Hello,

We build small walking robots for labs and indoor inspection. We need a new leg joint: a low-geared (quasi direct drive) motor with its driver built in. It must turn freely when the foot is pushed, so that the leg gives on landing. We need 10,000 a year and can pay 100 euros each.

The joint must hold 3.1 kg on a 200 mm link, 6 N m continuous, and give 17 N m for short peaks. Power is 170 W, and the unloaded speed 410 rpm at 48 V. Landing pushes on the output with 500 N along the axis. The next joint sits across this one and can tilt the output with 17 N m. Play at the output must stay under half a degree, and the joint must know its output angle at switch-on, without a homing move.

Please stay within 90 mm diameter, 55 mm length and 500 g.

The front bracket is 3 mm thick, with a 43.5 mm centring bore and nine M3 screws 40 degrees apart on a 73 mm circle. The moving link must clear it. At the hip the bracket comes from the rear: same circle, at least six screws, and a 68 mm opening that is cut away at the plug. The link has six M4 screws on a 24 mm circle and three 4 mm dowels on the same circle, each midway between two screws.

Our battery bus is 48 V and swings from 24 to 60 V. Power and CAN come in one XT30 (2+2) plug. The robots work indoors, dry but dusty, at 0 to 40 °C. Insulation is class B.

The maker is a precision metal and plastics shop. It cannot stamp sheet thinner than 0.35 mm. Assembly is by hand at benches, so no piece may need matching to another.

Regards,
Leg hardware purchasing

---

## What the leg asks of the joint

Holding 3.1 kg at 200 mm takes 3.1 × 9.81 × 0.2 = 6.1 N m, which sets the heat. The 17 N m peak sets the teeth, and 17 N m of tilt sets the output bearings. The 500 N push needs a path that avoids the motor and every bonded joint.

## How much gearing a landing tolerates

Without gears, even a 20 mm stack, the longest that 55 mm allows, would need 17/(2π × 0.0312² × 0.020) = 139 kPa of shear in its air gap. That is four times what the geared motor below must give at its peak. A 30:1 reducer makes the motor easy, but rotor inertia reaches the foot multiplied by the ratio squared. The rotor's steel ring and magnets alone have about 4.7e-5 kg m². At 30:1 that is 0.042 kg m² at the output, a third of the 0.124 kg m² of the payload on its link. At 7.75:1 it is 0.003. One planetary stage it is.

## Gears inside the motor

A stage in line with the motor adds at least its carrier, 12.9 mm. That makes 62 mm, over the 55 mm allowed. So the stage goes inside the stator's bore, and the joint is 48.7 mm long.

The rotor runs outside the stator. An inner rotor with the same 7.5 mm of stator depth would have its gap at 26.6 mm radius instead of 31.2 mm and lose 27% of the torque at equal shear.

The bracket's screw circle sets the diameters. M3 threads at 36.5 mm radius reach in to 35 mm. Inside them come 0.85 mm of metal, 0.25 mm of running room, a 1.4 mm steel yoke, 1 mm for magnets and bond, and a 0.3 mm gap. That leaves a 62.4 mm stator. Outside the threads, 1.25 mm of wall gives a 78.5 mm case.

## Twenty-four teeth, twenty-eight poles

With a 10.5 mm stack, peak torque is 17/7.75 = 2.2 N m at the rotor, or 34 kPa of shear; rated torque takes 12 kPa. Twenty poles would need a yoke 1.96 mm thick for the same flux density, and there is no room for it. Twenty-eight poles mean 741 Hz at top speed, where thin sheet pays. The shop's limit is 0.35 mm, so I use 30 sheets of that and accept the iron loss.

Each tooth has 15 turns of 0.6 mm wire. A phase is one unbroken 4.3 m length over eight teeth, so the only winding joints are the star point and the leads. Its resistance is 0.0172 × 4.3/0.283 = 0.26 ohm. I estimate 9.6 V between lines per 1,000 rpm, which gives about 1.2 N m per ampere rms at the output. Rated torque then takes 5 A and 3 × 5² × 0.26 = 20 W of copper loss in a cold winding, and more in a hot one. The stator sits on the front plate's hub, so this heat reaches a front bracket directly, and a rear one only through the drum.

## Small teeth for 17 N m

An 81-tooth ring at module 0.5 fits the bore. With a 12-tooth sun the ratio is 1 + 81/12 = 7.75, and 93 teeth in sun and ring together let three 34-tooth planets space evenly. Each mesh carries 244 N at peak. Over 8 mm of width the sun's root stress stays under 244/(8 × 0.5 × 0.245) = 249 MPa, the value for teeth without profile shift. Sun and planets are hobbed from 16MnCr5 and case-hardened. The ring is thin, so it is cut from 42CrMo4 tube that is already tempered.

Each planet runs on a needle bearing and puts 482 N on its 4 mm pin. The pin is held at both ends, by the flange and by a carrier plate, both of 7075 aluminium turned from bar. Bench assembly rules out matched pairs, so the holes of both pieces lie within a 0.02 mm zone. At the worst of both zones a pin stands 0.01 mm too far over for its seat in the plate, and flexes by that much as the plate goes on.

## Tilt on two thin bearings

A crossed roller bearing is the simple answer, but the price aim favours two stock 6706 bearings rated at 0.95 kN static. Side by side, 4 mm apart, each would see 4.25 kN. One therefore sits at the front face and one behind the planets, 22 mm apart: 17/0.022 = 773 N each. The joint's own peak, 17 N m on the 200 mm link, adds 85 N at the output face, and the front bearing then sees 17/0.022 + 85 × 25.3/22 = 870 N. This is why the front boss is 6.65 mm high. At 3.5 mm, enough for the bracket, the bearings would stand 18.85 mm apart and the front one would see 1,002 N, over its rating.

The rear one sits in a threaded gear cover, screwed in until the carrier has no end play. A push goes from the flange's posts through this bearing and the cover's lip into the hub. A pull ends on the front plate's lip.

The rotor has its own bearings: a 684 in the flange and a 625 in the rear plate, preloaded by a wave washer.

## A case that bolts on from either end

At 10,000 a year and 100 euros, milling the case from solid loses to die casting. Front plate, drum, rear plate, cover and rotor disc are all A380, and only their fits, holes and turned outer faces are machined. Castings need draft, so walls and ribs taper.

The drum has nine ribs, tapped at both ends. From the front, the bracket screws clamp plate and drum together. From the rear, torque crosses from front plate to drum through three 2 mm pins, 17/(3 × 0.036) = 157 N each, and tilt pulls on three M1.6 case screws with at most 2 × 17/(3 × 0.0365) = 310 N, against a proof load of 1.27 × 830 = 1,054 N. The output face stands 7.15 mm above the mounting face and clears the 3 mm bracket by 4.15 mm, so M3 cap heads, 3 mm high, pass under the link.

## Knowing the angle at switch-on

A separate encoder round the output would need its own board, and wires past the gears. Instead, both magnetic encoder chips sit on the driver board. One reads a magnet in a 27-tooth pinion on the rotor's shaft, the other a magnet in a 31-tooth wheel driven by it. They drift apart by 4/31 of a turn per rotor turn, and 7.75 × 4/31 = 1, so their difference is the output angle. Both gears are moulded.

## Driver and leads

The board uses 100 V transistors for the 60 V bus. They face the cover and heat it through a silicone pad. Three phase leads and the thermistor's pair run down the drum behind a moulded guard, which keeps them off the rotor. The guard's foot is a plug that the board pushes onto. No cable crosses the moving joint.

## Assembly and service

Nearly everything enters from the rear. The output bearing and ring gear go into the front plate, then the carrier, gear cover and wound stator. The drum follows. The ribs' bore leaves the rotor 0.25 mm of side play, less than the 0.3 mm air gap, so it goes in without its magnets striking the stator. Then come the guard, where the leads are soldered, the rear plate, the encoder gears, the board with a foam frame round its socket, and the cover. For service, four screws free the cover and four the board, which unplugs without unsoldering.

## Check against the brief

- **Size:** met, 78.5 mm diameter and 48.7 mm long, within 90 and 55 mm.
- **Mass:** met. My estimate piece by piece is about 423 g, so I state 425 g, under the 500 g allowed; it is still to be weighed.
- **3.1 kg, 6 N m continuous, 170 W:** to be tested. The payload asks 1% over the rating, and at least 20 W must leave through bracket and case; how hot that makes the winding has to be worked out first.
- **17 N m peak:** not shown yet. The sun's root sees under 249 MPa of the 430 or so that case-hardened teeth endure, and the hardened pins 482 × 9.3/(4 × 6.28) = 178 MPa. Flank pressure and uneven planet loads have to be worked out; motor torque to be tested.
- **410 rpm:** to be tested. The estimated voltage is 43 V peak, under 48 V. At 24 V the speed falls to a little over half.
- **Tilt, 17 N m:** met, with 19% in hand for tilt alone. When this joint also gives its own peak, the front bearing sees 870 N against 950 N, which leaves 8%; a further side load of about 70 N uses that up, so we must ask the buyer what side loads occur. Tilt together with a landing push is to be worked out for the new rear bearing, then tested.
- **500 N push:** missed. It is 53% of the bearing's static rating, taken along the axis, where handbooks allow a ball bearing half and so thin a one a quarter, 0.25 × 950 = 238 N. Before release the rear bearing must give way to one made for thrust, or get a thrust bearing beside it.
- **Play:** to be tested. Two meshes with 0.05 mm each give 0.05/11.75 rad, about 15 arcminutes, before bearing play.
- **Turning from the output:** low inertia serves it; friction to be tested.
- **Angle at switch-on:** the tooth counts give it; accuracy to be tested. To tell the rotor's turns apart, the difference must read true within 5.8 degrees, half of 360/31. Play between the encoder gears takes about 1.7 degrees of that.
- **Front bracket, link and plug:** met, with a 43.5 mm boss, nine M3 on 73 mm, six M4 and three 4 mm dowels on 24 mm, and an XT30 (2+2).
- **Rear bracket:** met. The 64 mm cover passes the 68 mm opening. Six of the nine ribs offer the bracket their M3 threads. The other three hold the rear plate with M2 screws, whose 1.2 mm heads are sunk flush in its 1.2 mm; M3 pan heads would stand 2.4 mm proud, two of them in the bracket's way.
- **Supply, 24 to 60 V:** to be tested, above all braking into a disconnected bus.
- **Built-in driver and CAN:** not shown. Controller, gate drivers, converters and CAN parts aren't in the model yet; the board's layout must find room for them.
- **Class B, at 0 to 40 °C:** to be tested; a thermistor watches the winding.
- **Dust:** to be tested. Only the bearings and a 0.2 mm gap round the rotor's hub keep it out of the gears. A foam frame fills the cover's window round the socket; without it, gaps of about 1 mm would lie open to the driver and, through the slot for the lead plug, to the motor.
- **Shop limits:** met, with 0.35 mm sheet and no matched pieces.
- **Price:** not costed. Castings, stock bearings, moulded encoder gears and a single board serve it.

There is no brake, so an unpowered leg drops, and can catch a hand. A slow fall is needed, and is missed. The driver must short the phases when supply or control fails, and hold the short without power, so that the loaded leg sinks at about 3 × 6.1 × 0.26/1.2² = 3.3 rad/s; the switches that do this, and room for them on the board, have to be worked out. That is still 0.66 m/s at the link's end, and whether it is slow enough near hands is a question for the buyer.

The model below has no such short and no rear bearing fit for the 500 N push, and can't be released until both are in.

design.py (build123d, millimetres) builds the pieces and their assembly, and ends with product, the parts list, where each made piece names the folder of its shop programs. Its other words: bodies: what moves as one, the first standing still; joins: how the copies of a body hold; joints: a tree, each at 0 in the pose drawn; after: joints that move first; flexible: thin and springy; couples: gears, screws, belts and cables; order: each copy with the way it comes from, and how far; show: about six seconds of the product at work; planet: wheels on a carrier; part_of: the larger machine; in_place: wound, tied or threaded where it sits; yearly: how many are made in a year; spec: the ratings, loads, sizes and flows of such a product; drives: what moves each axis; tools: tool points with their payload; harnesses: wires and cables with their ends, holds and runs, cut to length; tolerances: datums, sizes and fits that matter, by piece. Part 1 of 2:

FILE: design.py
"""Quasi direct drive joint actuator: 48 V, 6 N m rated, 17 N m peak, 7.75 : 1.

A 24-slot, 28-pole outer-rotor motor turns the sun of a planetary stage that lies inside the
stator's bore. The planet carrier is the output flange. Driver and encoders sit under the cover.
The joint's axis is z. Half sections are lists of (radius, z) or (radius, z, corner radius).
"""
import math
from collections import namedtuple

from build123d import *


Bearing = namedtuple("Bearing", "bore outer width shoulder")
Thread = namedtuple("Thread", "d pitch drill clear")
Gear = namedtuple("Gear", "module teeth shift backlash")
Head = namedtuple("Head", "d high key")
Contact = namedtuple("Contact", "pin shell flange")

M1_6, M2, M2_5 = Thread(1.6, 0.35, 1.25, 1.8), Thread(2, 0.4, 1.6, 2.2), Thread(2.5, 0.45, 2.05, 2.7)
M3, M4, M45 = Thread(3, 0.5, 2.5, 3.2), Thread(4, 0.7, 3.3, 4.5), Thread(45, 0.5, 44.5, 46)
LEAD_IN = 0.3  # chamfer on seats and spigots
EDGE = 0.2  # broken edge
DRAFT = 3  # degrees, on die-cast lugs, ribs and bosses
CAST_FILLET, SMALL_FILLET = 0.8, 0.5
REAM_STOCK, REAM_RUN_OUT = 0.2, 0.6
BEARING_FIT = 0.01  # interference of a pressed bearing ring
SEAT_PLAY = 0.02  # on the diameter, where a ring slides or is set in retaining compound
BOND_GAP = 0.03  # a side, in other bonded joints

# Outside
CASE_D, CASE_L = 78.5, 28
COVER_D, COVER_H = 64, 13.5
BOSS_D, BOSS_H = 43.5, 6.65  # the height sets the two output bearings 22 mm apart
FLANGE_PROUD = 0.5
MOUNT_CIRCLE, MOUNTS = 73, 9  # M3 on PCD 73: nine in the front mounting face, six in the rear one
CASE_SCREWS, CASE_SCREW_START = 3, 100
REAR_SCREW_CIRCLE, REAR_SCREW_ANGLES = 72, (0, 160, 200)  # one at the socket and a pair opposite, sunk so that a rear bracket lies flat
SOCKET_ANGLE = -110  # where the fixed pieces' +x, and so the socket, points
FLANGE_ANGLE = 24  # where the first planet stands

# Bearings
OUTPUT_BEARING = Bearing(30, 37, 4, 31.8)  # 6706-2RS; a second one holds the carrier's rear end in the case
SEAL_D, SEAL_GROOVE_D, SEAL_T, SEAL_SUNK = 34.8, 35.4, 0.4, 0.2
TIP_BEARING = Bearing(4, 9, 4, 5.6)  # 684
ROTOR_BEARING = Bearing(5, 16, 5, 8.5)  # 625
WHEEL_BEARING = Bearing(3, 7, 3, 4.3)  # 683
NEEDLE_BEARING = Bearing(4, 8, 8, 4.6)  # HK0408
NEEDLE_D, NEEDLES, CUP_WALL = 1.5, 8, 0.5
CUP_SEAT_BAND = [-0.006, 0.003]  # makes the planet's bore 8 N6: the HK0408 takes an N6 seat and an h6 pin
WAVE_D, WAVE_BORE, WAVE_T, WAVE_H = 15.6, 12.8, 0.2, 0.9  # 1.88 high when free: 20 N as fitted, 6 to 26 N over all tolerances

# Planetary stage
SUN, PLANET, RING = Gear(0.5, 12, 0.5, 0.0), Gear(0.5, 34, 0, 0.035), Gear(0.5, 81, 0, -0.015)  # 0.05 of backlash in each mesh
RATIO = 1 + RING.teeth / SUN.teeth
PLANETS = 3
ORBIT = RING.module * (RING.teeth - PLANET.teeth) / 2
GEAR_W, SUN_W, TOOTH_LEAD_IN = 8, 9, 0.5
RING_D = 44.4
DOGS, DOG_H, DOG_BORE = 6, 1.8, 41.9  # on the ring gear's front face
DOG_SLOT_R, DOG_SLOT_W, DOG_SLOT_ARC = 20, 4, 20
PIN_D, PIN_L, PIN_FLOOR = 4, 18, 0.8
PIN_FIT = 0.02
PIN_HOLE_D, PIN_SEAT_D = PIN_D - PIN_FIT, PIN_D + SEAT_PLAY  # the pins are pressed into the flange, and the carrier plate slides onto them
PIN_POSITION = 0.02  # zone of their holes in both pieces
WASHER_D, WASHER_T, END_PLAY = 9, 0.5, 0.3

# Output flange: 6 x M4 and 3 dowels of 4 mm on PCD 24
FLANGE_CIRCLE, FLANGE_THREADS, DOWEL_D = 24, 6, 4
FLANGE_THREAD_L, FLANGE_DRILL_L, DOWEL_L = 6.5, 8.5, 8
RECESS_D, RECESS_L, RECESS_STEP_D, RECESS_STEP_L = 12.5, 9.15, 8, 0.5
CARRIER_D, POST_INNER_D, PLANET_ROOM_D = 32, 17, 19
CARRIER_SCREW_CIRCLE, CARRIER_THREAD_L, CARRIER_DRILL_L = 23, 5.5, 7
CARRIER_T, CARRIER_BORE = 3.6, 10.4  # the bore is a gap seal round the rotor's hub
POST_H = GEAR_W + 2 * WASHER_T + END_PLAY

# Gear cover
GEAR_COVER_THREAD_L, GEAR_COVER_TRAVEL = 2.2, 0.4  # it is screwed in until the carrier has no end play, and locked with compound
SPANNER_HOLES, SPANNER_CIRCLE, SPANNER_D, SPANNER_L = 4, 40.6, 2, 2

# Motor
SLOTS, POLES = 24, 28
STATOR_D, STATOR_BORE, STATOR_FLAT = 62.4, 47.4, 23.4
SLOT_ROOT_R, TOOTH_W, TIP_X, TIP_W = 25.2, 3.2, 30.5, 6
SHEET_T, SHEETS = 0.35, 30
STACK_H = SHEET_T * SHEETS
WELDS, WELD_GROOVE_D = 3, 1  # laser seams along the bore
SLOT_COAT = 0.13  # epoxy powder that lines the slots of the welded stack
PEGS, PEG_R, PEG_D, PEG_L = 3, 25.1, 1, 1.2  # they centre and clock the end insulators
PEG_SLOT_W, PEG_SLOT_L = 1.05, 1.3  # radial, so that an insulator stays round however it shrinks
FIRST_TOOTH = 180  # degrees from the socket; the hub's flat lies there too
INSULATOR_T, INSULATOR_W, INSULATOR_BORE, INSULATOR_WALL = 1.4, 3.6, 48.9, 0.8
WIRE_D, WIRE_PITCH, TURNS, INNER_TURNS = 0.6, 0.64, 15, 8  # two layers; the pitch is the wire with its enamel
COIL_X, COIL_T = 30.05, WIRE_D + WIRE_PITCH  # the first strand lies COIL_X from the axis
PHASES, SCHEME = "UVW", "UuvVWwuUVvwW" * 2  # tooth by tooth; a small letter is wound the other way round
INNER_LANE_R, OUTER_LANE_R, LANE_ENTRY, LINK_BEND = 28.5, 31.2, 3, 0.7  # where the wire runs from coil to coil; the entry in degrees
STAR_ARC, WIRE_END_X = (158, 166), -31  # the three finishes are soldered together along this arc
BEAD_D, BEAD_L = 1.5, 3
BEAD_R = (INSULATOR_W / 2 + COIL_T + BEAD_D / 2) / math.sin(math.pi / SLOTS)  # it touches two coils
BEAD_ANGLE = FIRST_TOOTH - 180 / SLOTS
AIR_GAP, MAGNET_T, MAGNET_L, MAGNET_ARC = 0.3, 1, 10.5, 10.7
YOKE_T = 1.4  # it carries half a pole's flux to each side
YOKE_BORE = STATOR_D + 2 * (AIR_GAP + MAGNET_T)
YOKE_D = YOKE_BORE + 2 * YOKE_T
DISC_T, DISC_LIP_T, DISC_EDGE, DISC_RIM_BORE = 1.5, 2.6, 0.8, 63.6
DISC_HUB_D, DISC_BOSS_D, DISC_BOSS_H, DISH_D, DISH_H = 10, 8.4, 0.6, 23, 1.2
WINDOWS, WINDOW_CIRCLE, WINDOW_D = 6, 44, 16.5
SPACER_W, SPACER_H = 1.1, 1
SPLINE_D, SPLINE_BORE, SPLINE_FIT = 6.2, 5.6, 0.02  # the sun's teeth, turned down, run on into the rotor's hub
SUN_COLLAR_D, JOURNAL_FIT = 5, 0.006  # rear journal k5; the tip slides into its bearing
STUB_D, STUB_FLAT, STUB_L = 3, 1.1, 2.8

# Encoder gears: 27 and 31 teeth drift one turn apart in one turn of the output
PINION, WHEEL = Gear(0.5, 27, 0, 0.06), Gear(0.5, 31, 0, 0.06)
WHEEL_Y = PINION.module * (PINION.teeth + WHEEL.teeth) / 2 + 0.15  # room for moulded teeth that swell
ENCODER_GEAR_T, PINION_HUB_D, WHEEL_HUB_D = 3.1, 5.6, 4
PINION_MAGNET_D, WHEEL_MAGNET_D = 6, 3  # the wheel's is small: it turns the field at the rotor's encoder by under 0.5 degrees
SENSE_MAGNET_T, SENSE_GAP = 2, 0.8
ENCODER_CHIP = (3.9, 4.9, 1.6)  # SOIC-8

# Front plate
PLATE_EDGE_T, LIP_D, LIP_T = 0.4, 36, 0.8
PLATE_T, RIM_T, RIM_D, MITRE_LAND = 2, 2.5, 75.8, 0.3
SPIGOT_D, SPIGOT_L, SPIGOT_WALL = 67.2, 1.5, 1.2
CASE_SINK_D, CASE_SINK_L = 3.2, 1.5
HUB_D, HUB_BORE = 48.4, 42

# Drum, inside
PILOT_D, DRUM_EDGE = YOKE_D + 0.5, 0.5  # the ribs' bore guides the rotor in, with less play than the air gap
DRUM_BORE_REAR, DRUM_BORE_FRONT, DRUM_MOUTH_D = 76.2, 75.1, 76.3
DRUM_RIB_W, DRUM_RIB_DRAFT, LEDGE_W, LEDGE_L = 6.6, 1.5, 5.4, 7.5
MOUNT_THREAD_L, MOUNT_DRILL_L = 6, 7.5  # in both ends of each rib; the front plate's own nine holes are plain
CASE_THREAD_L, CASE_DRILL_L = 5, 6.2
CASE_PIN_D, CASE_PIN_L, CASE_PIN_PROUD, CASE_PIN_CIRCLE, CASE_PIN_START = 2, 6, 1.5, 72, 20  # they carry the torque when the drum is mounted by its rear face

# Rear plate
REAR_D, REAR_T = 78, 1.2
PILOT_L, PILOT_WALL, PILOT_PLAY = 1.6, 1.4, 0.03
REAR_BOSS_D, REAR_BOSS_HOLE, REAR_BOSS_FLOOR, REAR_RIBS, RIB_W, RIB_H = 19.4, 12, 0.9, 6, 1.6, 1.4
WHEEL_BOSS_D, WHEEL_BOSS_H, WHEEL_HOLE = 10.4, 4, 5.6
COVER_PILOT_D, COVER_PILOT_H = 60.8, 1
PILLAR_D, PILLAR_THREAD_L, PILLAR_DRILL_L = 4.2, 5.3, 6.5

# Lead guard and the motor's plug, opposite the socket
GUARD_R, GUARD_WALL, GUARD_ROOF, GUARD_FOOT_H, GUARD_PLAY, GUARD_DRAFT = YOKE_D / 2 + 0.6, 1.1, 0.9, 2.8, 0.05, 0.5
LEAD_PITCH, CHANNEL_W, LEAD_BEND, PHASE_LEAD_D, NTC_LEAD_D = 4.2, 2.8, 2.7, 1.35, 0.7
PHASE_LEAD_L, NTC_LEAD_L = (31, 31, 30), 36
NTC_LEAD_Y, *PHASE_Y = [(1.5 - k) * LEAD_PITCH for k in range(4)]
NTC_Y = (NTC_LEAD_Y + 1, NTC_LEAD_Y - 1)
PLUG_X, PLUG_W, PLUG_T, PLUG_L, PIN_TAIL_L, PIN_TAIL_Z = -24, 17.8, 3.4, 3, 3.7, 1.1
PHASE_CONTACT, NTC_CONTACT = Contact(1.5, 2.5, 3), Contact(0.6, 1.2, 1.5)
RECEPTACLE_L, RECEPTACLE_FLANGE_T, RECEPTACLE_PLAY = 3.5, 0.7, 0.1
LEAD_SLOT_W, LEAD_SLOT_PLAY = 6.8, 0.1  # the rear plate stays a millimetre from the soldered tails

# Cover
COVER_TOP_D, COVER_EDGE, LABEL_D, LABEL_SUNK = 63.4, 0.6, 41.5, 0.15
COVER_T, COVER_BORE, COVER_BORE_TOP = 1.5, 61.2, 60.2
COVER_RIM_Z = COVER_H - 0.15  # the screws clamp the cover on the pillars, and its rim stays free
COVER_SCREWS, COVER_SCREW_R, COVER_SCREW_START = 4, 26.6, 45
POCKET_W, POCKET_L, POCKET_WALL, POCKET_CORNER = 4.7, 2.6, 1.4, 0.8
PORT_W, PORT_TOP, SILL_H = 16.2, 5.6, 1.2

# Driver board
BOARD_D, BOARD_T, BOARD_NOTCH_W = 59, 1.6, 5.6
BOARD_SCREW_R, BOARD_SCREW_ANGLES = 25.5, (25, 112, 248, 335)
FET, FET_X, FET_PITCH = (3.3, 3.3, 1), -16.5, 4.4
FET_Y = [PHASE_Y[1] + (2.5 - k) * FET_PITCH for k in range(6)]
BULK_D, BULK_L, BULK_LEAD_D, BULK_LEAD_PITCH, BULK_LEAD_L = 6.3, 15, 0.5, 2.5, 1.6  # electrolytic bus capacitors, lying
BULK_AT = [(-3.4 + k * (BULK_D + 0.4), -11) for k in range(3)]
PAD, PAD_CORNER, PAD_SQUEEZE = (7, 27, 1.5), 1, 0.3

# Socket: XT30 (2+2), right-angled
SOCKET, SOCKET_X, SOCKET_DEPTH, SOCKET_WALL = (13, 14, 5.1), 33.8, 6.5, 0.65
POWER_PIN_D, POWER_PIN_Y, POWER_LEG_D, POWER_LEG_X = 2, (-4.2, 0.8), 1.5, -11  # plus, minus
POWER_BAY, SIGNAL_BAY = (-6.35, 2.5), (3.1, 6.25)
SIGNAL_PIN_D, SIGNAL_PIN_Y = 0.6, 4.7
SIGNAL_PINS = ((-11.5, 3.55), (-9.5, 1.55))  # CAN-H, CAN-L: x of the leg, height of the pin
ANCHOR_D, ANCHOR_X, ANCHOR_Y = 1, -7.2, (-5.5, 5.5)  # two legs that take the plug's leverage off the contacts
LEG_L, LEG_PLAY = 2.4, 0.25
SOCKET_RIBS = (15.2, 1.4)  # width over both, and height
FOAM_BORE, FOAM_D = 60.4, 63.4  # the foam frame round the socket lies within the cover's wall

# Screws, lengths
CASE_SCREW_L, CARRIER_SCREW_L, REAR_SCREW_L, SMALL_SCREW_L = 5, 8, 6, 6
PAN_M1_6, SUNK_M2_5, SUNK_M2, PAN_M2 = Head(2.8, 0.8, 1.8), Head(5.6, 1.55, 1.5), Head(4.4, 1.2, 1.3), Head(4, 1.6, 2.1)

# Heights above the cover's face
BOARD_Z, GEAR_Z, STATOR_Z, ROTOR_Z = 4.7, 26, 23.5, 18.4
FACE_Z = COVER_H + CASE_L
FLANGE_Z = FACE_Z + BOSS_H + FLANGE_PROUD
DRUM_Z = COVER_H + REAR_T
BOARD_TOP_Z = BOARD_Z + BOARD_T
ENCODER_Z = BOARD_TOP_Z + ENCODER_CHIP[2] + SENSE_GAP
PAD_Z = BOARD_Z - FET[2] - PAD[2] + PAD_SQUEEZE
OUTPUT_BEARING_Z = FACE_Z + BOSS_H - LIP_T - OUTPUT_BEARING.width
TIP_BEARING_Z = FLANGE_Z - RECESS_L - RECESS_STEP_L - TIP_BEARING.width
ROTOR_BEARING_Z = ROTOR_Z + DISH_H - DISC_BOSS_H - ROTOR_BEARING.width
POST_Z = GEAR_Z - (POST_H - GEAR_W) / 2
CARRIER_Z = POST_Z - CARRIER_T
CARRIER_BEARING_Z = POST_Z - OUTPUT_BEARING.width
GEAR_COVER_Z = CARRIER_BEARING_Z - LIP_T
SUN_Z = GEAR_Z - (SUN_W - GEAR_W) / 2
COIL_Z = STATOR_Z + STACK_H / 2
BEAD_Z = STATOR_Z + STACK_H + INSULATOR_T
LINK_Z = [BEAD_Z + WIRE_D / 2 + layer * WIRE_PITCH for layer in (2, 3, 4)]  # each phase crosses the coils at a height of its own
LEAD_Z = [max(z, LINK_Z[1]) for z in LINK_Z]
MAGNET_Z = COIL_Z - MAGNET_L / 2
YOKE_Z = ROTOR_Z + DISC_LIP_T
YOKE_L = MAGNET_Z + MAGNET_L + LEAD_IN - YOKE_Z

STANDING = (Align.CENTER, Align.CENTER, Align.MIN)
HANGING = (Align.CENTER, Align.CENTER, Align.MAX)


def polar(radius, angle):
    return radius * math.cos(math.radians(angle)), radius * math.sin(math.radians(angle))


def circle_of(radius, count, start=0):
    return [polar(radius, start + 360 * k / count) for k in range(count)]


def lean(height, angle=DRAFT):
    return height * math.tan(math.radians(angle))


MOUNT_AT = circle_of(MOUNT_CIRCLE / 2, MOUNTS)
REAR_MOUNT_AT = [polar(MOUNT_CIRCLE / 2, angle) for angle in range(0, 360, 360 // MOUNTS) if angle not in REAR_SCREW_ANGLES]
REAR_SCREW_AT = [polar(REAR_SCREW_CIRCLE / 2, angle) for angle in REAR_SCREW_ANGLES]
CASE_SCREW_AT = circle_of(MOUNT_CIRCLE / 2, CASE_SCREWS, CASE_SCREW_START)
CASE_PIN_AT = circle_of(CASE_PIN_CIRCLE / 2, CASE_SCREWS, CASE_PIN_START)
COVER_SCREW_AT = circle_of(COVER_SCREW_R, COVER_SCREWS, COVER_SCREW_START)
BOARD_SCREW_AT = [polar(BOARD_SCREW_R, angle) for angle in BOARD_SCREW_ANGLES]
PIN_AT = circle_of(ORBIT, PLANETS)
CARRIER_SCREW_AT = circle_of(CARRIER_SCREW_CIRCLE / 2, PLANETS, 180 / PLANETS)
DOWEL_AT = circle_of(FLANGE_CIRCLE / 2, PLANETS, 180 / PLANETS)
FLANGE_THREAD_AT = circle_of(FLANGE_CIRCLE / 2, FLANGE_THREADS, 180 / FLANGE_THREADS)
SPANNER_AT = circle_of(SPANNER_CIRCLE / 2, SPANNER_HOLES)
PEG_AT = circle_of(PEG_R, PEGS)
WELD_AT = circle_of(STATOR_BORE / 2, WELDS, 180 / WELDS)
BULK_LEG_AT = [[(x + side * BULK_LEAD_PITCH / 2, y + BULK_LEAD_L) for side in (-1, 1)] for x, y in BULK_AT]
POWER_LEG_AT = [(SOCKET_X + POWER_LEG_X, y) for y in POWER_PIN_Y]
ANCHOR_AT = [(SOCKET_X + ANCHOR_X, y) for y in ANCHOR_Y]
SIGNAL_LEG_AT = [(SOCKET_X + x, SIGNAL_PIN_Y) for x, _ in SIGNAL_PINS]


def at_height(points, z):
    return [(x, y, z) for x, y in points]


def half_section(points):
    """The sketch that is revolved about z."""
    with BuildSketch(Plane.XZ) as section:
        Polygon(*[point[:2] for point in points], align=None)
        for radius, z, corner in (point for point in points if len(point) == 3):
            fillet(section.vertices().sort_by_distance((radius, z, 0))[0], corner)
    return section.sketch


def ring_section(bore, outer, width, inner_edge=0.0, outer_edge=0.0):
    """Half section of a plain ring on z = 0, with chamfers."""
    def side(radius, edge):
        return [(radius + edge, 0), (radius, abs(edge)), (radius, width - abs(edge)), (radius + edge, width)] if edge else [(radius, 0), (radius, width)]
    return half_section(side(outer / 2, -outer_edge) + side(bore / 2, inner_edge)[::-1])


def tongues(z, radius, width, count, start=0, reach=8):
    """Round-ended tongues that run outward from points on a circle."""
    with BuildSketch(Plane.XY.offset(z)) as sketch:
        with PolarLocations(radius + reach / 2, count, start):
            SlotCenterToCenter(reach, width)
    return sketch.sketch


def spokes(z, inner, outer, width, count, start=0):
    with BuildSketch(Plane.XY.offset(z)) as sketch:
        with PolarLocations((inner + outer) / 2, count, start):
            Rectangle(outer - inner, width)
    return sketch.sketch


def dog_slots(z, width):
    with BuildSketch(Plane.XY.offset(z)) as sketch:
        for k in range(DOGS):
            with BuildLine(mode=Mode.PRIVATE):
                middle = CenterArc((0, 0), DOG_SLOT_R, 360 * k / DOGS - DOG_SLOT_ARC / 2, DOG_SLOT_ARC)
            SlotArc(middle, width)
    return sketch.sketch


def tip_radius(gear, addendum=1.0):
    return gear.module * (gear.teeth / 2 + gear.shift + addendum)


def flank(gear, addendum=1.0, dedendum=1.25):
    """One 20 degree involute from its foot to the tip, as (radius, degrees from the tooth's middle)."""
    pressure = math.radians(20)
    base = gear.module * gear.teeth / 2 * math.cos(pressure)
    half = (math.pi / 2 + 2 * gear.shift * math.tan(pressure) - gear.backlash / gear.module) / gear.teeth + math.tan(pressure) - pressure
    first, last = (math.sqrt(max((r / base) ** 2 - 1, 0)) for r in (tip_radius(gear, -dedendum), tip_radius(gear, addendum)))
    rolls = [math.sqrt(first**2 + (last**2 - first**2) * k / 4) for k in range(5)]
    return [(base * math.hypot(1, roll), math.degrees(half - roll + math.atan(roll))) for roll in rolls]


def gear_outline(gear, addendum=1.0, dedendum=1.25, start=0.0):
    """A spur gear with a tooth at the angle start."""
    points, root, pitch = flank(gear, addendum, dedendum), tip_radius(gear, -dedendum), 360 / gear.teeth
    (foot, foot_angle), (tip, tip_angle) = points[0], points[-1]
    with BuildSketch() as outline:
        with BuildLine():
            for middle in (start + k * pitch for k in range(gear.teeth)):
                for side in (-1, 1):
                    Spline(*[polar(radius, middle + side * angle) for radius, angle in points])
                    if foot > root + 0.001:
                        Line(polar(root, middle + side * foot_angle), polar(foot, middle + side * foot_angle))
                CenterArc((0, 0), tip, middle - tip_angle, 2 * tip_angle)
                CenterArc((0, 0), root, middle + foot_angle, pitch - 2 * foot_angle)
        make_face()
    return outline.sketch


# ---------------------------------------------------------------- case

# Front plate: z = 0 is the mounting face
HUB_END, STATOR_STOP, RING_STOP = GEAR_COVER_Z - FACE_Z, STATOR_Z + STACK_H - FACE_Z, GEAR_Z + GEAR_W - FACE_Z
HUB_THREAD_END, DOG_SLOT_L = HUB_END + GEAR_COVER_THREAD_L + GEAR_COVER_TRAVEL + EDGE, DOG_H + EDGE
STATOR_SEAT_R, SPIGOT_R, SPIGOT_END = STATOR_BORE / 2 - BOND_GAP, (SPIGOT_D - PILOT_PLAY) / 2, -RIM_T - SPIGOT_L
MITRE_R = CASE_D / 2 - MITRE_LAND
FRONT_LIP = [(LIP_D / 2 + 2 * EDGE, BOSS_H), (LIP_D / 2, BOSS_H - 2 * EDGE), (LIP_D / 2, BOSS_H - LIP_T)]
FRONT_FACE = [(BOSS_D / 2 - EDGE, BOSS_H), (BOSS_D / 2, BOSS_H - EDGE), (BOSS_D / 2, 0, EDGE), (CASE_D / 2 - EDGE / 2, 0), (CASE_D / 2, -EDGE / 2)]
FRONT_SPIGOT = [(SPIGOT_R - LEAD_IN, SPIGOT_END), (SPIGOT_R, SPIGOT_END + LEAD_IN), (SPIGOT_R, -RIM_T), (RIM_D / 2, -RIM_T),
                (RIM_D / 2, RIM_D / 2 - MITRE_R - PLATE_EDGE_T), (MITRE_R, -PLATE_EDGE_T), (CASE_D / 2, -PLATE_EDGE_T)]
STATOR_SEAT = [(STATOR_SEAT_R - EDGE, HUB_END), (STATOR_SEAT_R, HUB_END + 2 * LEAD_IN), (STATOR_SEAT_R, STATOR_STOP), (HUB_D / 2, STATOR_STOP)]
HUB_THREAD = [(M45.d / 2 + EDGE, HUB_END), (M45.d / 2, HUB_END + EDGE), (M45.d / 2, HUB_THREAD_END)]
RING_SEAT = [(M45.drill / 2, HUB_THREAD_END), (RING_D / 2, HUB_THREAD_END + EDGE), (RING_D / 2, RING_STOP), (HUB_BORE / 2, RING_STOP)]
OUTPUT_SEAT_R = (OUTPUT_BEARING.outer + SEAT_PLAY) / 2
OUTPUT_SEAT = [(OUTPUT_SEAT_R + LEAD_IN, -PLATE_T), (OUTPUT_SEAT_R, LEAD_IN - PLATE_T), (OUTPUT_SEAT_R, BOSS_H - LIP_T)]
PIN_SLOT_R, PIN_SLOT_W, PIN_SLOT_L = CASE_PIN_CIRCLE / 2 - LEAD_IN, CASE_PIN_D + 0.05, CASE_PIN_PROUD + EDGE
HUB_LEAN = lean(-RING_STOP - PLATE_T)
MOTOR_ROOM = [(SPIGOT_R - SPIGOT_WALL, SPIGOT_END), (SPIGOT_R - SPIGOT_WALL - 0.2, -PLATE_T, CAST_FILLET), (HUB_D / 2 + HUB_LEAN, -PLATE_T, CAST_FILLET)]
GEAR_ROOM = (HUB_BORE / 2 - HUB_LEAN, -PLATE_T, CAST_FILLET)
FRONT_SECTION = [*FRONT_LIP[::-1], *FRONT_FACE, *FRONT_SPIGOT[::-1], *MOTOR_ROOM, *STATOR_SEAT[::-1], *HUB_THREAD, *RING_SEAT, GEAR_ROOM, *OUTPUT_SEAT]


def front_plate_body(section):
    """The plate with its boss and hub, and a spigot with a gap for the motor's leads."""
    with BuildPart() as plate:
        revolve(half_section(section), Axis.Z)
        extrude(spokes(-PLATE_T, INNER_LANE_R, GUARD_R, 4 * LEAD_PITCH, 1, 180), -2 * RIM_T, taper=-3 * DRAFT, mode=Mode.SUBTRACT)
    return plate.part


def make_front_plate():
    with BuildPart() as plate:
        add(front_plate_body(FRONT_SECTION))
        with Locations(*MOUNT_AT):
            CounterSinkHole(M3.clear / 2, M3.d / 2 + EDGE, counter_sink_angle=90)
        with Locations(*CASE_SCREW_AT):
            CounterBoreHole(M1_6.clear / 2, CASE_SINK_D / 2, CASE_SINK_L)
        extrude(tongues(-RIM_T, PIN_SLOT_R, PIN_SLOT_W, CASE_SCREWS, CASE_PIN_START), PIN_SLOT_L, mode=Mode.SUBTRACT)
        extrude(dog_slots(RING_STOP, DOG_SLOT_W), DOG_SLOT_L, dir=(0, 0, 1), mode=Mode.SUBTRACT)
        extrude(spokes(HUB_END, STATOR_FLAT - BOND_GAP, HUB_D / 2, HUB_D / 2, 1, FIRST_TOOTH), STATOR_STOP - HUB_END, mode=Mode.SUBTRACT)  # the flat that keys the stator
    return plate.part


# Drum: z = 0 is its rear end. The front plate's rim bears on its ribs and wall, so the mitre keeps 0.05 of air.
DRUM_L, DRUM_STOP, GUIDE_L = FACE_Z - PLATE_EDGE_T - 0.05 - DRUM_Z, FACE_Z - RIM_T - DRUM_Z, YOKE_Z + YOKE_L + 1 - DRUM_Z
DRUM_SEAT = [(MITRE_R, DRUM_L), (DRUM_MOUTH_D / 2, DRUM_L - MITRE_R + DRUM_MOUTH_D / 2), (DRUM_MOUTH_D / 2, DRUM_STOP)]
DRUM_BORES = [(PILOT_D / 2 + EDGE, 0), (PILOT_D / 2, 2 * EDGE), (PILOT_D / 2, GUIDE_L), (SPIGOT_D / 2, GUIDE_L), (SPIGOT_D / 2, DRUM_STOP)]
DRUM_SECTION = [(DRUM_BORE_REAR / 2, 0), (CASE_D / 2, 0, DRUM_EDGE), (CASE_D / 2, DRUM_L), *DRUM_SEAT, (DRUM_BORE_FRONT / 2, DRUM_STOP)]


def drum_body(section, stock=0.0):
    """The shell with nine ribs for the mounting threads and six ledges for the case screws and pins, before they are bored."""
    with BuildPart() as drum:
        extrude(spokes(DRUM_STOP + stock, SPIGOT_D / 2 - 0.4, CASE_D / 2, DRUM_RIB_W, MOUNTS), -DRUM_STOP - 2 * stock, taper=DRUM_RIB_DRAFT)
        for start in (CASE_SCREW_START, CASE_PIN_START):
            extrude(tongues(DRUM_STOP + stock, MOUNT_CIRCLE / 2, LEDGE_W, CASE_SCREWS, start), -LEDGE_L - stock, taper=DRAFT)
        Cylinder(CASE_D / 2 - 1, 2 * DRUM_L, mode=Mode.INTERSECT)
        revolve(half_section(section), Axis.Z)
        upright = drum.edges().filter_by(lambda edge: edge.bounding_box().size.Z > LEDGE_L / 2)
        fillet(upright.filter_by(lambda edge: DRUM_BORE_FRONT < 2 * math.hypot(edge.center().X, edge.center().Y) < DRUM_BORE_REAR), SMALL_FILLET)  # the ribs' roots
    return drum.part


def make_drum():
    with BuildPart() as drum:
        add(drum_body(DRUM_SECTION))
        revolve(half_section([(0, 0), *DRUM_BORES, (0, DRUM_STOP)]), Axis.Z, mode=Mode.SUBTRACT)
        with Locations(*REAR_MOUNT_AT, *at_height(MOUNT_AT, DRUM_STOP)):
            Hole(M3.d / 2, MOUNT_THREAD_L)
            Hole(M3.drill / 2, MOUNT_DRILL_L)
        with Locations(*REAR_SCREW_AT):
            Hole(M2.clear / 2, 2 * M2.pitch)  # room for the thread's run-out under the sunk head
            Hole(M2.d / 2, MOUNT_THREAD_L)
            Hole(M2.drill / 2, MOUNT_DRILL_L)
        with Locations(*at_height(CASE_SCREW_AT, DRUM_STOP)):
            Hole(M1_6.d / 2, CASE_THREAD_L)
            Hole(M1_6.drill / 2, CASE_DRILL_L)
        with Locations(*at_height(CASE_PIN_AT, DRUM_STOP)):
            Hole(CASE_PIN_D / 2, CASE_PIN_L - CASE_PIN_PROUD)
            Hole((CASE_PIN_D - REAM_STOCK) / 2, CASE_PIN_L - CASE_PIN_PROUD + REAM_RUN_OUT)
    return drum.part


# Rear plate: z = 0 is the shoulder that the cover's rim faces
ROTOR_SEAT_FLOOR = ROTOR_BEARING_Z - WAVE_H - COVER_H
ROTOR_SEAT_TOP = ROTOR_BEARING_Z + ROTOR_BEARING.width - LEAD_IN - COVER_H
ROTOR_SEAT_D = ROTOR_BEARING.outer + 0.01  # H7: the outer ring slides under the wave washer
PILOT_R = (PILOT_D - PILOT_PLAY) / 2
COVER_PILLAR_L, BOARD_PILLAR_L = COVER_H - POCKET_L - POCKET_WALL, COVER_H - BOARD_TOP_Z
PILOT_TOP, PILOT_IN, BOSS_R, RIM_R = REAR_T + PILOT_L, PILOT_R - PILOT_WALL, REAR_BOSS_D / 2, COVER_PILOT_D / 2
BOSS_END = ROTOR_SEAT_FLOOR - REAR_BOSS_FLOOR
DRIVER_SIDE = [(0, BOSS_END), (BOSS_R - 0.6, BOSS_END), (BOSS_R - 0.5, 0, SMALL_FILLET), (RIM_R - 1.9, 0), (RIM_R - 1.8, -COVER_PILOT_H), (RIM_R - 0.1, -COVER_PILOT_H, LEAD_IN),
               (RIM_R, 0), (REAR_D / 2 - 0.05, 0, EDGE)]
MOTOR_SIDE = [(PILOT_IN, PILOT_TOP), (PILOT_IN - 0.15, REAR_T, CAST_FILLET), (BOSS_R + 0.2, REAR_T, CAST_FILLET), (BOSS_R, ROTOR_SEAT_TOP)]
REAR_SECTION = [*DRIVER_SIDE, (REAR_D / 2, REAR_T), (PILOT_R, REAR_T), (PILOT_R, PILOT_TOP - LEAD_IN), (PILOT_R - LEAD_IN, PILOT_TOP), *MOTOR_SIDE, (0, ROTOR_SEAT_TOP)]


def rear_plate_body(section, stock=0.0):
    """The plate with its pilots, bearing bosses, ribs, pillars and lead slot, before any hole."""
    with BuildPart() as plate:
        revolve(half_section([(RIM_R - 1, 0), (RIM_R - 0.9, -SILL_H), (COVER_D / 2 - 0.05, -SILL_H), (COVER_D / 2, 0)]), Axis.Z)
        extrude(spokes(0, 0, CASE_D / 2, PORT_W - 0.2, 1), -SILL_H, taper=DRAFT, mode=Mode.INTERSECT)  # the sill that closes the socket's window
        revolve(half_section(section), Axis.Z)
        extrude(spokes(REAR_T, BOSS_R - 0.5, PILOT_IN + 0.5, RIB_W, REAR_RIBS, 180 / REAR_RIBS), RIB_H, taper=DRAFT)
        with Locations((0, WHEEL_Y, REAR_T)):
            Cone(WHEEL_BOSS_D / 2 + lean(WHEEL_BOSS_H - REAR_T), WHEEL_BOSS_D / 2, WHEEL_BOSS_H - REAR_T, align=STANDING)
        extrude(spokes(REAR_T, BOSS_R - 1.2, WHEEL_Y - WHEEL_HOLE / 2, WHEEL_HOLE, 1, 90), WHEEL_BOSS_H - REAR_T, taper=DRAFT)  # joins the two bosses
        for points, length in ((COVER_SCREW_AT, COVER_PILLAR_L + stock), (BOARD_SCREW_AT, BOARD_PILLAR_L + stock)):
            with Locations(*points):
                Cone(PILLAR_D / 2, PILLAR_D / 2 + lean(length, 2), length, align=HANGING)
        for z, height in ((REAR_T, PILOT_TOP), (0, -COVER_PILOT_H)):  # both pilots leave a gap for the lead guard
            extrude(spokes(z, -PLUG_X, GUARD_R + 0.5, PLUG_W + 2, 1, 180), height, taper=-2 * DRAFT, mode=Mode.SUBTRACT)
        with BuildSketch():
            with Locations((PLUG_X + PLUG_T / 2 + LEAD_SLOT_PLAY, 0)):
                RectangleRounded(LEAD_SLOT_W, PLUG_W + 2 * LEAD_SLOT_PLAY, CAST_FILLET, align=(Align.MAX, Align.CENTER))
        extrude(amount=REAR_T, taper=-2 * DRAFT, mode=Mode.SUBTRACT)
    return plate.part


def make_rear_plate():
    seat = ROTOR_SEAT_D / 2
    with BuildPart() as plate:
        add(rear_plate_body(REAR_SECTION))
        with Locations((0, 0, ROTOR_SEAT_TOP)):
            CounterSinkHole(seat, seat + LEAD_IN, ROTOR_SEAT_TOP - ROTOR_SEAT_FLOOR, 90)
            Hole(REAR_BOSS_HOLE / 2)
        with Locations(Location((0, WHEEL_Y, 0), (180, 0, 0))):
            CounterSinkHole((WHEEL_BEARING.outer + SEAT_PLAY) / 2, WHEEL_BEARING.outer / 2 + LEAD_IN, WHEEL_BEARING.width, 90)
            Hole(WHEEL_HOLE / 2)
        with Locations(*REAR_MOUNT_AT):
            Hole(M3.clear / 2)
        with Locations(*[Location((x, y, 0), (180, 0, 0)) for x, y in REAR_SCREW_AT]):
            CounterSinkHole(M2.clear / 2, SUNK_M2.d / 2, counter_sink_angle=90)
        with Locations(*at_height(COVER_SCREW_AT, -COVER_PILLAR_L), *at_height(BOARD_SCREW_AT, -BOARD_PILLAR_L)):
            Hole(M2.d / 2, PILLAR_THREAD_L)
            Hole(M2.drill / 2, PILLAR_DRILL_L)
    return plate.part


def cover_port():
    """The socket's window, open to the cover's rim so that the cover goes on straight."""
    with BuildSketch(Plane.YZ.offset(COVER_SCREW_R)) as port:
        Polygon((-PORT_W / 2 + 0.2, PORT_TOP), (PORT_W / 2 - 0.2, PORT_TOP), (PORT_W / 2 + 0.1, COVER_H), (-PORT_W / 2 - 0.1, COVER_H), align=None)
    return port.sketch


def cover_body():
    """The cup as it is cast; z = 0 is its outer face."""
    with BuildPart() as cover:
        extrude(tongues(COVER_T, COVER_SCREW_R, POCKET_W + 2 * POCKET_WALL, COVER_SCREWS, COVER_SCREW_START), POCKET_L + POCKET_WALL - COVER_T, taper=DRAFT)
        Cylinder(COVER_BORE / 2, COVER_H, align=STANDING, mode=Mode.INTERSECT)
        revolve(half_section([
            (0, LABEL_SUNK), (LABEL_D / 2 - LABEL_SUNK, LABEL_SUNK), (LABEL_D / 2, 0), (COVER_TOP_D / 2, 0), (COVER_D / 2, COVER_RIM_Z),
            (COVER_BORE / 2, COVER_RIM_Z), (COVER_BORE_TOP / 2, COVER_T, CAST_FILLET), (0, COVER_T)]), Axis.Z)
        with BuildSketch(Plane.XY.offset(COVER_T)):  # the land that takes the MOSFETs' heat
            with Locations((FET_X, PHASE_Y[1])):
                RectangleRounded(PAD[0] + 1, PAD[1] + 1, 1.5)
        extrude(amount=PAD_Z - COVER_T, taper=10)
        floor = cover.faces().filter_by(Plane.XY).filter_by(lambda face: math.isclose(face.center().Z, COVER_T))[0]
        fillet(floor.edges().filter_by(lambda edge: math.hypot(edge.center().X, edge.center().Y) < COVER_BORE_TOP / 2 - 1), SMALL_FILLET)  # round land and bosses
        extrude(tongues(0, COVER_SCREW_R, POCKET_W, COVER_SCREWS, COVER_SCREW_START), POCKET_L, taper=DRAFT, mode=Mode.SUBTRACT)
        fillet(cover.edges().filter_by(lambda edge: abs(edge.center().Z - POCKET_L / 2) < EDGE / 2), POCKET_CORNER)  # where the pockets break out
        fillet(cover.faces().sort_by(Axis.Z)[0].outer_wire().edges(), COVER_EDGE)  # one blend runs round the face and its pockets
        extrude(cover_port(), COVER_D / 2, dir=(1, 0, 0), mode=Mode.SUBTRACT)
    return cover.part


def make_cover():
    with BuildPart() as cover:
        add(cover_body())
        with Locations(*COVER_SCREW_AT):
            Hole(M2.clear / 2)
    return cover.part


# ---------------------------------------------------------------- reducer

# Output flange: z = 0 is the output face
JOURNAL_R = (OUTPUT_BEARING.bore - SEAT_PLAY) / 2
FLANGE_STOP, FLANGE_UNDER, POST_END = OUTPUT_BEARING_Z - FLANGE_Z, POST_Z + POST_H - FLANGE_Z, POST_Z - FLANGE_Z
PIN_HOLE_L = CARRIER_Z + PIN_FLOOR + PIN_L - POST_Z - POST_H + EDGE
TIP_SEAT_R, TIP_STOP = (TIP_BEARING.outer - BEARING_FIT) / 2, -RECESS_L - RECESS_STEP_L
FLANGE_JOURNAL = [(JOURNAL_R - LEAD_IN, 0), (JOURNAL_R, -LEAD_IN), (JOURNAL_R, FLANGE_STOP), (CARRIER_D / 2 - EDGE, FLANGE_STOP),
                  (CARRIER_D / 2, FLANGE_STOP - EDGE), (CARRIER_D / 2, POST_END)]
FLANGE_RECESS = [(RECESS_D / 2 + LEAD_IN, 0), (RECESS_D / 2, -LEAD_IN), (RECESS_D / 2, LEAD_IN - RECESS_L), (RECESS_D / 2 - LEAD_IN, -RECESS_L),
                 (RECESS_STEP_D / 2, -RECESS_L)]
TIP_SEAT = [(TIP_SEAT_R + LEAD_IN, FLANGE_UNDER), (TIP_SEAT_R, FLANGE_UNDER + LEAD_IN), (TIP_SEAT_R, TIP_STOP), (RECESS_STEP_D / 2, TIP_STOP)]


def make_output_flange():
    with BuildPart() as flange:
        revolve(half_section([*FLANGE_JOURNAL, (POST_INNER_D / 2, POST_END), (POST_INNER_D / 2, FLANGE_UNDER), *TIP_SEAT, *FLANGE_RECESS[::-1]]), Axis.Z)
        with Locations(*at_height(PIN_AT, FLANGE_UNDER)):
            Cylinder(PLANET_ROOM_D / 2, POST_H, align=HANGING, mode=Mode.SUBTRACT)  # leaves three posts between the planets
            Hole(PIN_HOLE_D / 2, PIN_HOLE_L)
            Hole((PIN_D - REAM_STOCK) / 2, PIN_HOLE_L + REAM_RUN_OUT)
            Cone(PIN_HOLE_D / 2 + LEAD_IN, PIN_HOLE_D / 2, LEAD_IN, align=STANDING, mode=Mode.SUBTRACT)
        with Locations(*FLANGE_THREAD_AT):
            CounterSinkHole(M4.d / 2, M4.d / 2 + EDGE, FLANGE_THREAD_L, 90)
            Hole(M4.drill / 2, FLANGE_DRILL_L)
        with Locations(*DOWEL_AT):
            CounterSinkHole(DOWEL_D / 2, DOWEL_D / 2 + LEAD_IN, DOWEL_L, 90)
            Hole((DOWEL_D - REAM_STOCK) / 2, DOWEL_L + REAM_RUN_OUT)
        with Locations(*at_height(CARRIER_SCREW_AT, POST_END)):
            Hole(M2_5.d / 2, CARRIER_THREAD_L)
            Hole(M2_5.drill / 2, CARRIER_DRILL_L)
    return flange.part


# Carrier plate: z = 0 is its rear face. Its bearing stops against the flange's posts.
CARRIER_RIM = [(JOURNAL_R - LEAD_IN, 0), (JOURNAL_R, LEAD_IN), (JOURNAL_R, CARRIER_T)]
CARRIER_GAP = [(CARRIER_BORE / 2 + TOOTH_LEAD_IN, 0), (CARRIER_BORE / 2, TOOTH_LEAD_IN), (CARRIER_BORE / 2, CARRIER_T)]


def make_carrier_plate():
    with BuildPart() as plate:
        revolve(half_section([*CARRIER_RIM, *CARRIER_GAP[::-1]]), Axis.Z)
        with Locations(*at_height(PIN_AT, CARRIER_T)):
            CounterSinkHole(PIN_SEAT_D / 2, PIN_D / 2 + LEAD_IN, CARRIER_T - PIN_FLOOR, 90)  # the floor shuts the pin in
            Hole(M2_5.clear / 2)
        with Locations(*[Location((x, y, 0), (180, 0, 0)) for x, y in CARRIER_SCREW_AT]):
            CounterSinkHole(M2_5.clear / 2, SUNK_M2_5.d / 2, counter_sink_angle=90)
    return plate.part


# Gear cover: z = 0 is its rear face. It holds the carrier's rear bearing, takes a push on the output, and keeps ring gear and grease in.
RING_R, GEAR_COVER_L = (RING_D - SEAT_PLAY) / 2, GEAR_Z - GEAR_COVER_TRAVEL - GEAR_COVER_Z
GEAR_COVER_RIM = [(RING_R - LEAD_IN, GEAR_COVER_L), (RING_R, GEAR_COVER_L - LEAD_IN), (RING_R, GEAR_COVER_THREAD_L + LEAD_IN), (M45.d / 2, GEAR_COVER_THREAD_L), (M45.d / 2, 0)]
GEAR_COVER_SEAT = [(OUTPUT_SEAT_R + LEAD_IN, GEAR_COVER_L), (OUTPUT_SEAT_R, GEAR_COVER_L - LEAD_IN), (OUTPUT_SEAT_R, LIP_T), (LIP_D / 2, LIP_T), (LIP_D / 2, 0)]


def make_gear_cover():
    with BuildPart() as cover:
        revolve(half_section([*GEAR_COVER_RIM, *GEAR_COVER_SEAT[::-1]]), Axis.Z)
        with Locations(*SPANNER_AT):
            Hole(SPANNER_D / 2, SPANNER_L)
    return cover.part


# Ring gear: z = 0 is its rear face
RING_SPACES = dict(addendum=1.25, dedendum=0.9)  # its spaces have the shape of an outer gear's teeth; short tips clear the planets' root fillets
RING_PILOT_R = tip_radius(RING, -1) - 0.1
RING_RIM = [(RING_R - EDGE, GEAR_W), (RING_R, GEAR_W - LEAD_IN), (RING_R, 0)]


def make_ring_gear():
    with BuildPart() as ring:
        extrude(dog_slots(GEAR_W, DOG_SLOT_W - 2 * BOND_GAP), DOG_H, dir=(0, 0, 1))
        Cylinder(DOG_BORE / 2, 2 * GEAR_W, align=STANDING, mode=Mode.SUBTRACT)
        revolve(half_section([*RING_RIM, (RING_PILOT_R + TOOTH_LEAD_IN, 0), (RING_PILOT_R, TOOTH_LEAD_IN), (RING_PILOT_R, GEAR_W)]), Axis.Z)
        extrude(gear_outline(RING, start=180 / RING.teeth, **RING_SPACES), GEAR_W, dir=(0, 0, 1), mode=Mode.SUBTRACT)
    return ring.part


PLANET_BORE = NEEDLE_BEARING.outer - BEARING_FIT


def make_planet():
    with BuildPart() as planet:
        extrude(gear_outline(PLANET), GEAR_W, dir=(0, 0, 1))
        revolve(ring_section(PLANET_BORE, 2 * (tip_radius(PLANET) + EDGE), GEAR_W, LEAD_IN, LEAD_IN + EDGE), Axis.Z, mode=Mode.INTERSECT)  # the bore, and lead-ins on the teeth
    return planet.part


# Sun shaft: z = 0 is the rear end of the full teeth, which stop against the rotor's hub
SUN_SEAT_R, SUN_JOURNAL_R = (SPLINE_D + SPLINE_FIT) / 2, (ROTOR_BEARING.bore + JOURNAL_FIT) / 2
SUN_TIP_R, SUN_COLLAR = (TIP_BEARING.bore - SEAT_PLAY) / 2, TIP_BEARING_Z - SUN_Z
SUN_TIP = SUN_COLLAR + TIP_BEARING.width
SUN_SEAT_END = ROTOR_BEARING_Z + ROTOR_BEARING.width + LEAD_IN - SUN_Z
STUB_START = ROTOR_BEARING_Z - LEAD_IN - SUN_Z
STUB_END = STUB_START - STUB_L
SUN_FRONT = [(SUN_TIP_R - TOOTH_LEAD_IN, SUN_TIP), (SUN_TIP_R, SUN_TIP - TOOTH_LEAD_IN), (SUN_TIP_R, SUN_COLLAR), (SUN_COLLAR_D / 2, SUN_COLLAR), (SUN_COLLAR_D / 2, SUN_W),
             (tip_radius(SUN) + EDGE, SUN_W - TOOTH_LEAD_IN - EDGE)]  # the teeth's ends lead in between the planets
SUN_REAR = [(STUB_D / 2 - LEAD_IN, STUB_END), (STUB_D / 2, STUB_END + LEAD_IN), (STUB_D / 2, STUB_START), (SUN_JOURNAL_R - EDGE, STUB_START),
            (SUN_JOURNAL_R, STUB_START + EDGE), (SUN_JOURNAL_R, SUN_SEAT_END), (SUN_SEAT_R - EDGE, SUN_SEAT_END), (SUN_SEAT_R, SUN_SEAT_END + LEAD_IN), (SUN_SEAT_R, 0)]


def make_sun_shaft():
    with BuildPart() as sun:
        revolve(half_section([(0, STUB_END), *SUN_REAR, (ORBIT / 2, 0), *SUN_FRONT[::-1], (0, SUN_TIP)]), Axis.Z)
        with BuildSketch(Plane.XY.offset(SUN_SEAT_END)):  # all that lies outside the teeth
            Circle(ORBIT)
            add(gear_outline(SUN), mode=Mode.SUBTRACT)
        extrude(amount=SUN_W - SUN_SEAT_END, mode=Mode.SUBTRACT)
        extrude(spokes(STUB_END, STUB_FLAT, STUB_D, STUB_D, 1), STUB_L, mode=Mode.SUBTRACT)  # drives the encoder pinion
    return sun.part


# ---------------------------------------------------------------- motor

def flatted(diameter, flat):
    """A circle with a flat on its +x side."""
    with BuildSketch() as sketch:
        Circle(diameter / 2)
        with Locations((flat, 0)):
            Rectangle(diameter, diameter, align=(Align.MIN, Align.CENTER), mode=Mode.SUBTRACT)
    return sketch.sketch


def make_stator_lamination():
    with BuildPart() as sheet:
        with BuildSketch() as outline:
            Circle(SLOT_ROOT_R)
            add(spokes(0, STATOR_BORE / 2, STATOR_D / 2, TOOTH_W, SLOTS))
            add(spokes(0, TIP_X, STATOR_D / 2 + 1, TIP_W, SLOTS))
            Circle(STATOR_D / 2, mode=Mode.INTERSECT)
            fillet(outline.vertices().filter_by(lambda v: math.hypot(v.X, v.Y) < STATOR_D / 2 - 0.1), EDGE)
            add(flatted(STATOR_BORE, STATOR_FLAT), mode=Mode.SUBTRACT)
            with Locations(*WELD_AT):
                Circle(WELD_GROOVE_D / 2, mode=Mode.SUBTRACT)
            with PolarLocations(PEG_R, PEGS):
                SlotOverall(PEG_SLOT_L, PEG_SLOT_W, mode=Mode.SUBTRACT)
        extrude(amount=SHEET_T)
    return sheet.part

def make_end_insulator():
    """Its round fingers lead the wire over the stack's edges; its ring and cheeks keep the turns off slot root and tooth tip."""
    cheek = TIP_X - SLOT_COAT
    with BuildPart() as finger:
        with BuildSketch(Plane.YZ.offset(INSULATOR_BORE / 2 + EDGE)):
            with Locations((0, INSULATOR_T - INSULATOR_W / 2)):
                Circle(INSULATOR_W / 2)
            Rectangle(2 * INSULATOR_W, INSULATOR_W, align=(Align.CENTER, Align.MAX), mode=Mode.SUBTRACT)
        extrude(amount=cheek - INSULATOR_BORE / 2)
        extrude(spokes(0, cheek, cheek + INSULATOR_WALL, INSULATOR_W + 2 * WIRE_PITCH, 1), INSULATOR_T + COIL_T)
    with BuildPart() as insulator:
        revolve(ring_section(INSULATOR_BORE, INSULATOR_BORE + 2 * INSULATOR_WALL, INSULATOR_T + COIL_T), Axis.Z)
        with PolarLocations(0, SLOTS):
            add(finger.part)
        with Locations(*PEG_AT):
            Cylinder(PEG_D / 2, PEG_L, align=HANGING)
        chamfer(insulator.edges().group_by(Axis.Z)[0], EDGE)
    return insulator.part


def coil_corners(tooth):
    """The wire's corners round one tooth: down from the front, one layer toward the hub, one back, and up again."""
    side, strands = 1 if SCHEME[tooth].isupper() else -1, []
    for k in range(2 * TURNS):
        layer, side = k // (2 * INNER_TURNS), -side
        place = (2 * TURNS - k if layer else k) // 2
        strands.append((COIL_X - place * WIRE_PITCH, side * ((INSULATOR_W + WIRE_D) / 2 + layer * WIRE_PITCH), WIRE_D / 2 + layer * WIRE_PITCH))
    corners = []
    for k, (leaves, enters) in enumerate(zip(strands, strands[1:])):
        z, radius = -(-1) ** k * (STACK_H / 2 + INSULATOR_T + enters[2]), math.dist(leaves[:2], enters[:2]) / 2  # an end turn is half a circle
        corners += [(Vector(x, y, z).rotate(Axis.Z, FIRST_TOOTH + 360 * tooth / SLOTS), radius) for x, y, _ in (leaves, enters)]
    return corners


def lane_corners(radius, start, end, z):
    """The corners of a link that lies on the coils' ends, from one angle to another."""
    span = (end - start + 180) % 360 - 180
    if abs(span) < 2 * LANE_ENTRY:
        return []
    entry, steps = math.copysign(LANE_ENTRY, span), math.ceil(abs(span) * SLOTS / 360)
    return [(Vector(*polar(radius, start + entry + (span - 2 * entry) * k / steps), z), LINK_BEND) for k in range(steps + 1)]


def winding_corners(phase):
    """One phase as (corner, bend radius), from its lead over eight teeth to the star point; z = 0 is the stack's middle."""
    def angle(corner):
        return math.degrees(math.atan2(corner[0].Y, corner[0].X))

    def raised(corner, z):
        return Vector(corner[0].X, corner[0].Y, z), LINK_BEND

    index = PHASES.index(phase)
    lowest, level, top = (z - COIL_Z for z in (LINK_Z[0], LINK_Z[index], LEAD_Z[index]))
    corners, at = [], 180 - math.degrees(math.asin(PHASE_Y[index] / INNER_LANE_R)) - LANE_ENTRY
    for k, tooth in enumerate(tooth for tooth in range(SLOTS) if SCHEME[tooth].upper() == phase):
        coil, (radius, z) = coil_corners(tooth), (OUTER_LANE_R, lowest) if k % 2 else (INNER_LANE_R, level)
        corners += [*lane_corners(radius, at, angle(coil[0]), z), raised(coil[0], z), *coil, raised(coil[-1], level if k % 2 else lowest)]
        at = angle(coil[-1])
    star = STAR_ARC[::-1] if phase == PHASES[-1] else STAR_ARC
    corners += lane_corners(INNER_LANE_R, at, star[0], level) + [(Vector(*polar(INNER_LANE_R, end), level), LINK_BEND) for end in star]
    return [(Vector(WIRE_END_X, corners[0][0].Y, top), 0), raised(corners[0], top), *corners[1:]]


def bent_wire(corners, diameter):
    """Round wire through corners given as (point, bend radius)."""
    points = [point for point, _ in corners]
    edges, at = [], points[0]
    for before, (corner, radius), after in zip(points, corners[1:], points[2:]):
        way_in, way_out = (corner - before).normalized(), (after - corner).normalized()
        back = radius * math.tan(math.radians(way_in.get_angle(way_out) / 2))
        if (corner - at).length > back + 0.001:
            edges.append(Edge.make_line(at, corner - way_in * back))
        at = corner + way_out * back
        edges.append(Edge.make_tangent_arc(corner - way_in * back, way_in, at))
    with BuildPart() as wire:
        with BuildSketch(Plane(points[0], z_dir=points[1] - points[0])):
            Circle(diameter / 2)
        sweep(path=Wire([*edges, Edge.make_line(at, points[-1])]))
    return wire.part


def make_winding(phase):
    return bent_wire(winding_corners(phase), WIRE_D + 0.01)


# Lead guard: z = 0 is the drum's rear end
CHANNEL_R, CHANNEL_H = GUARD_R + GUARD_WALL, GUARD_FOOT_H - GUARD_ROOF
GUARD_KNEE, GUARD_L = CHANNEL_H + LEAD_BEND, DRUM_STOP - 2 * GUARD_PLAY


def make_plug_pin(contact):
    """Its tail lies half bare in the guard's channel, and its tip in the driver's receptacle."""
    tip = BOARD_TOP_Z - RECEPTACLE_L + LEAD_IN - DRUM_Z
    with BuildPart() as pin:
        add(bent_wire([(Vector(-PIN_TAIL_L, 0, PIN_TAIL_Z), 0), (Vector(0, 0, PIN_TAIL_Z), contact.pin), (Vector(0, 0, tip), 0)], contact.pin))
        fillet(pin.edges().sort_by(Axis.Z)[0], contact.pin / 3)
    return pin.part
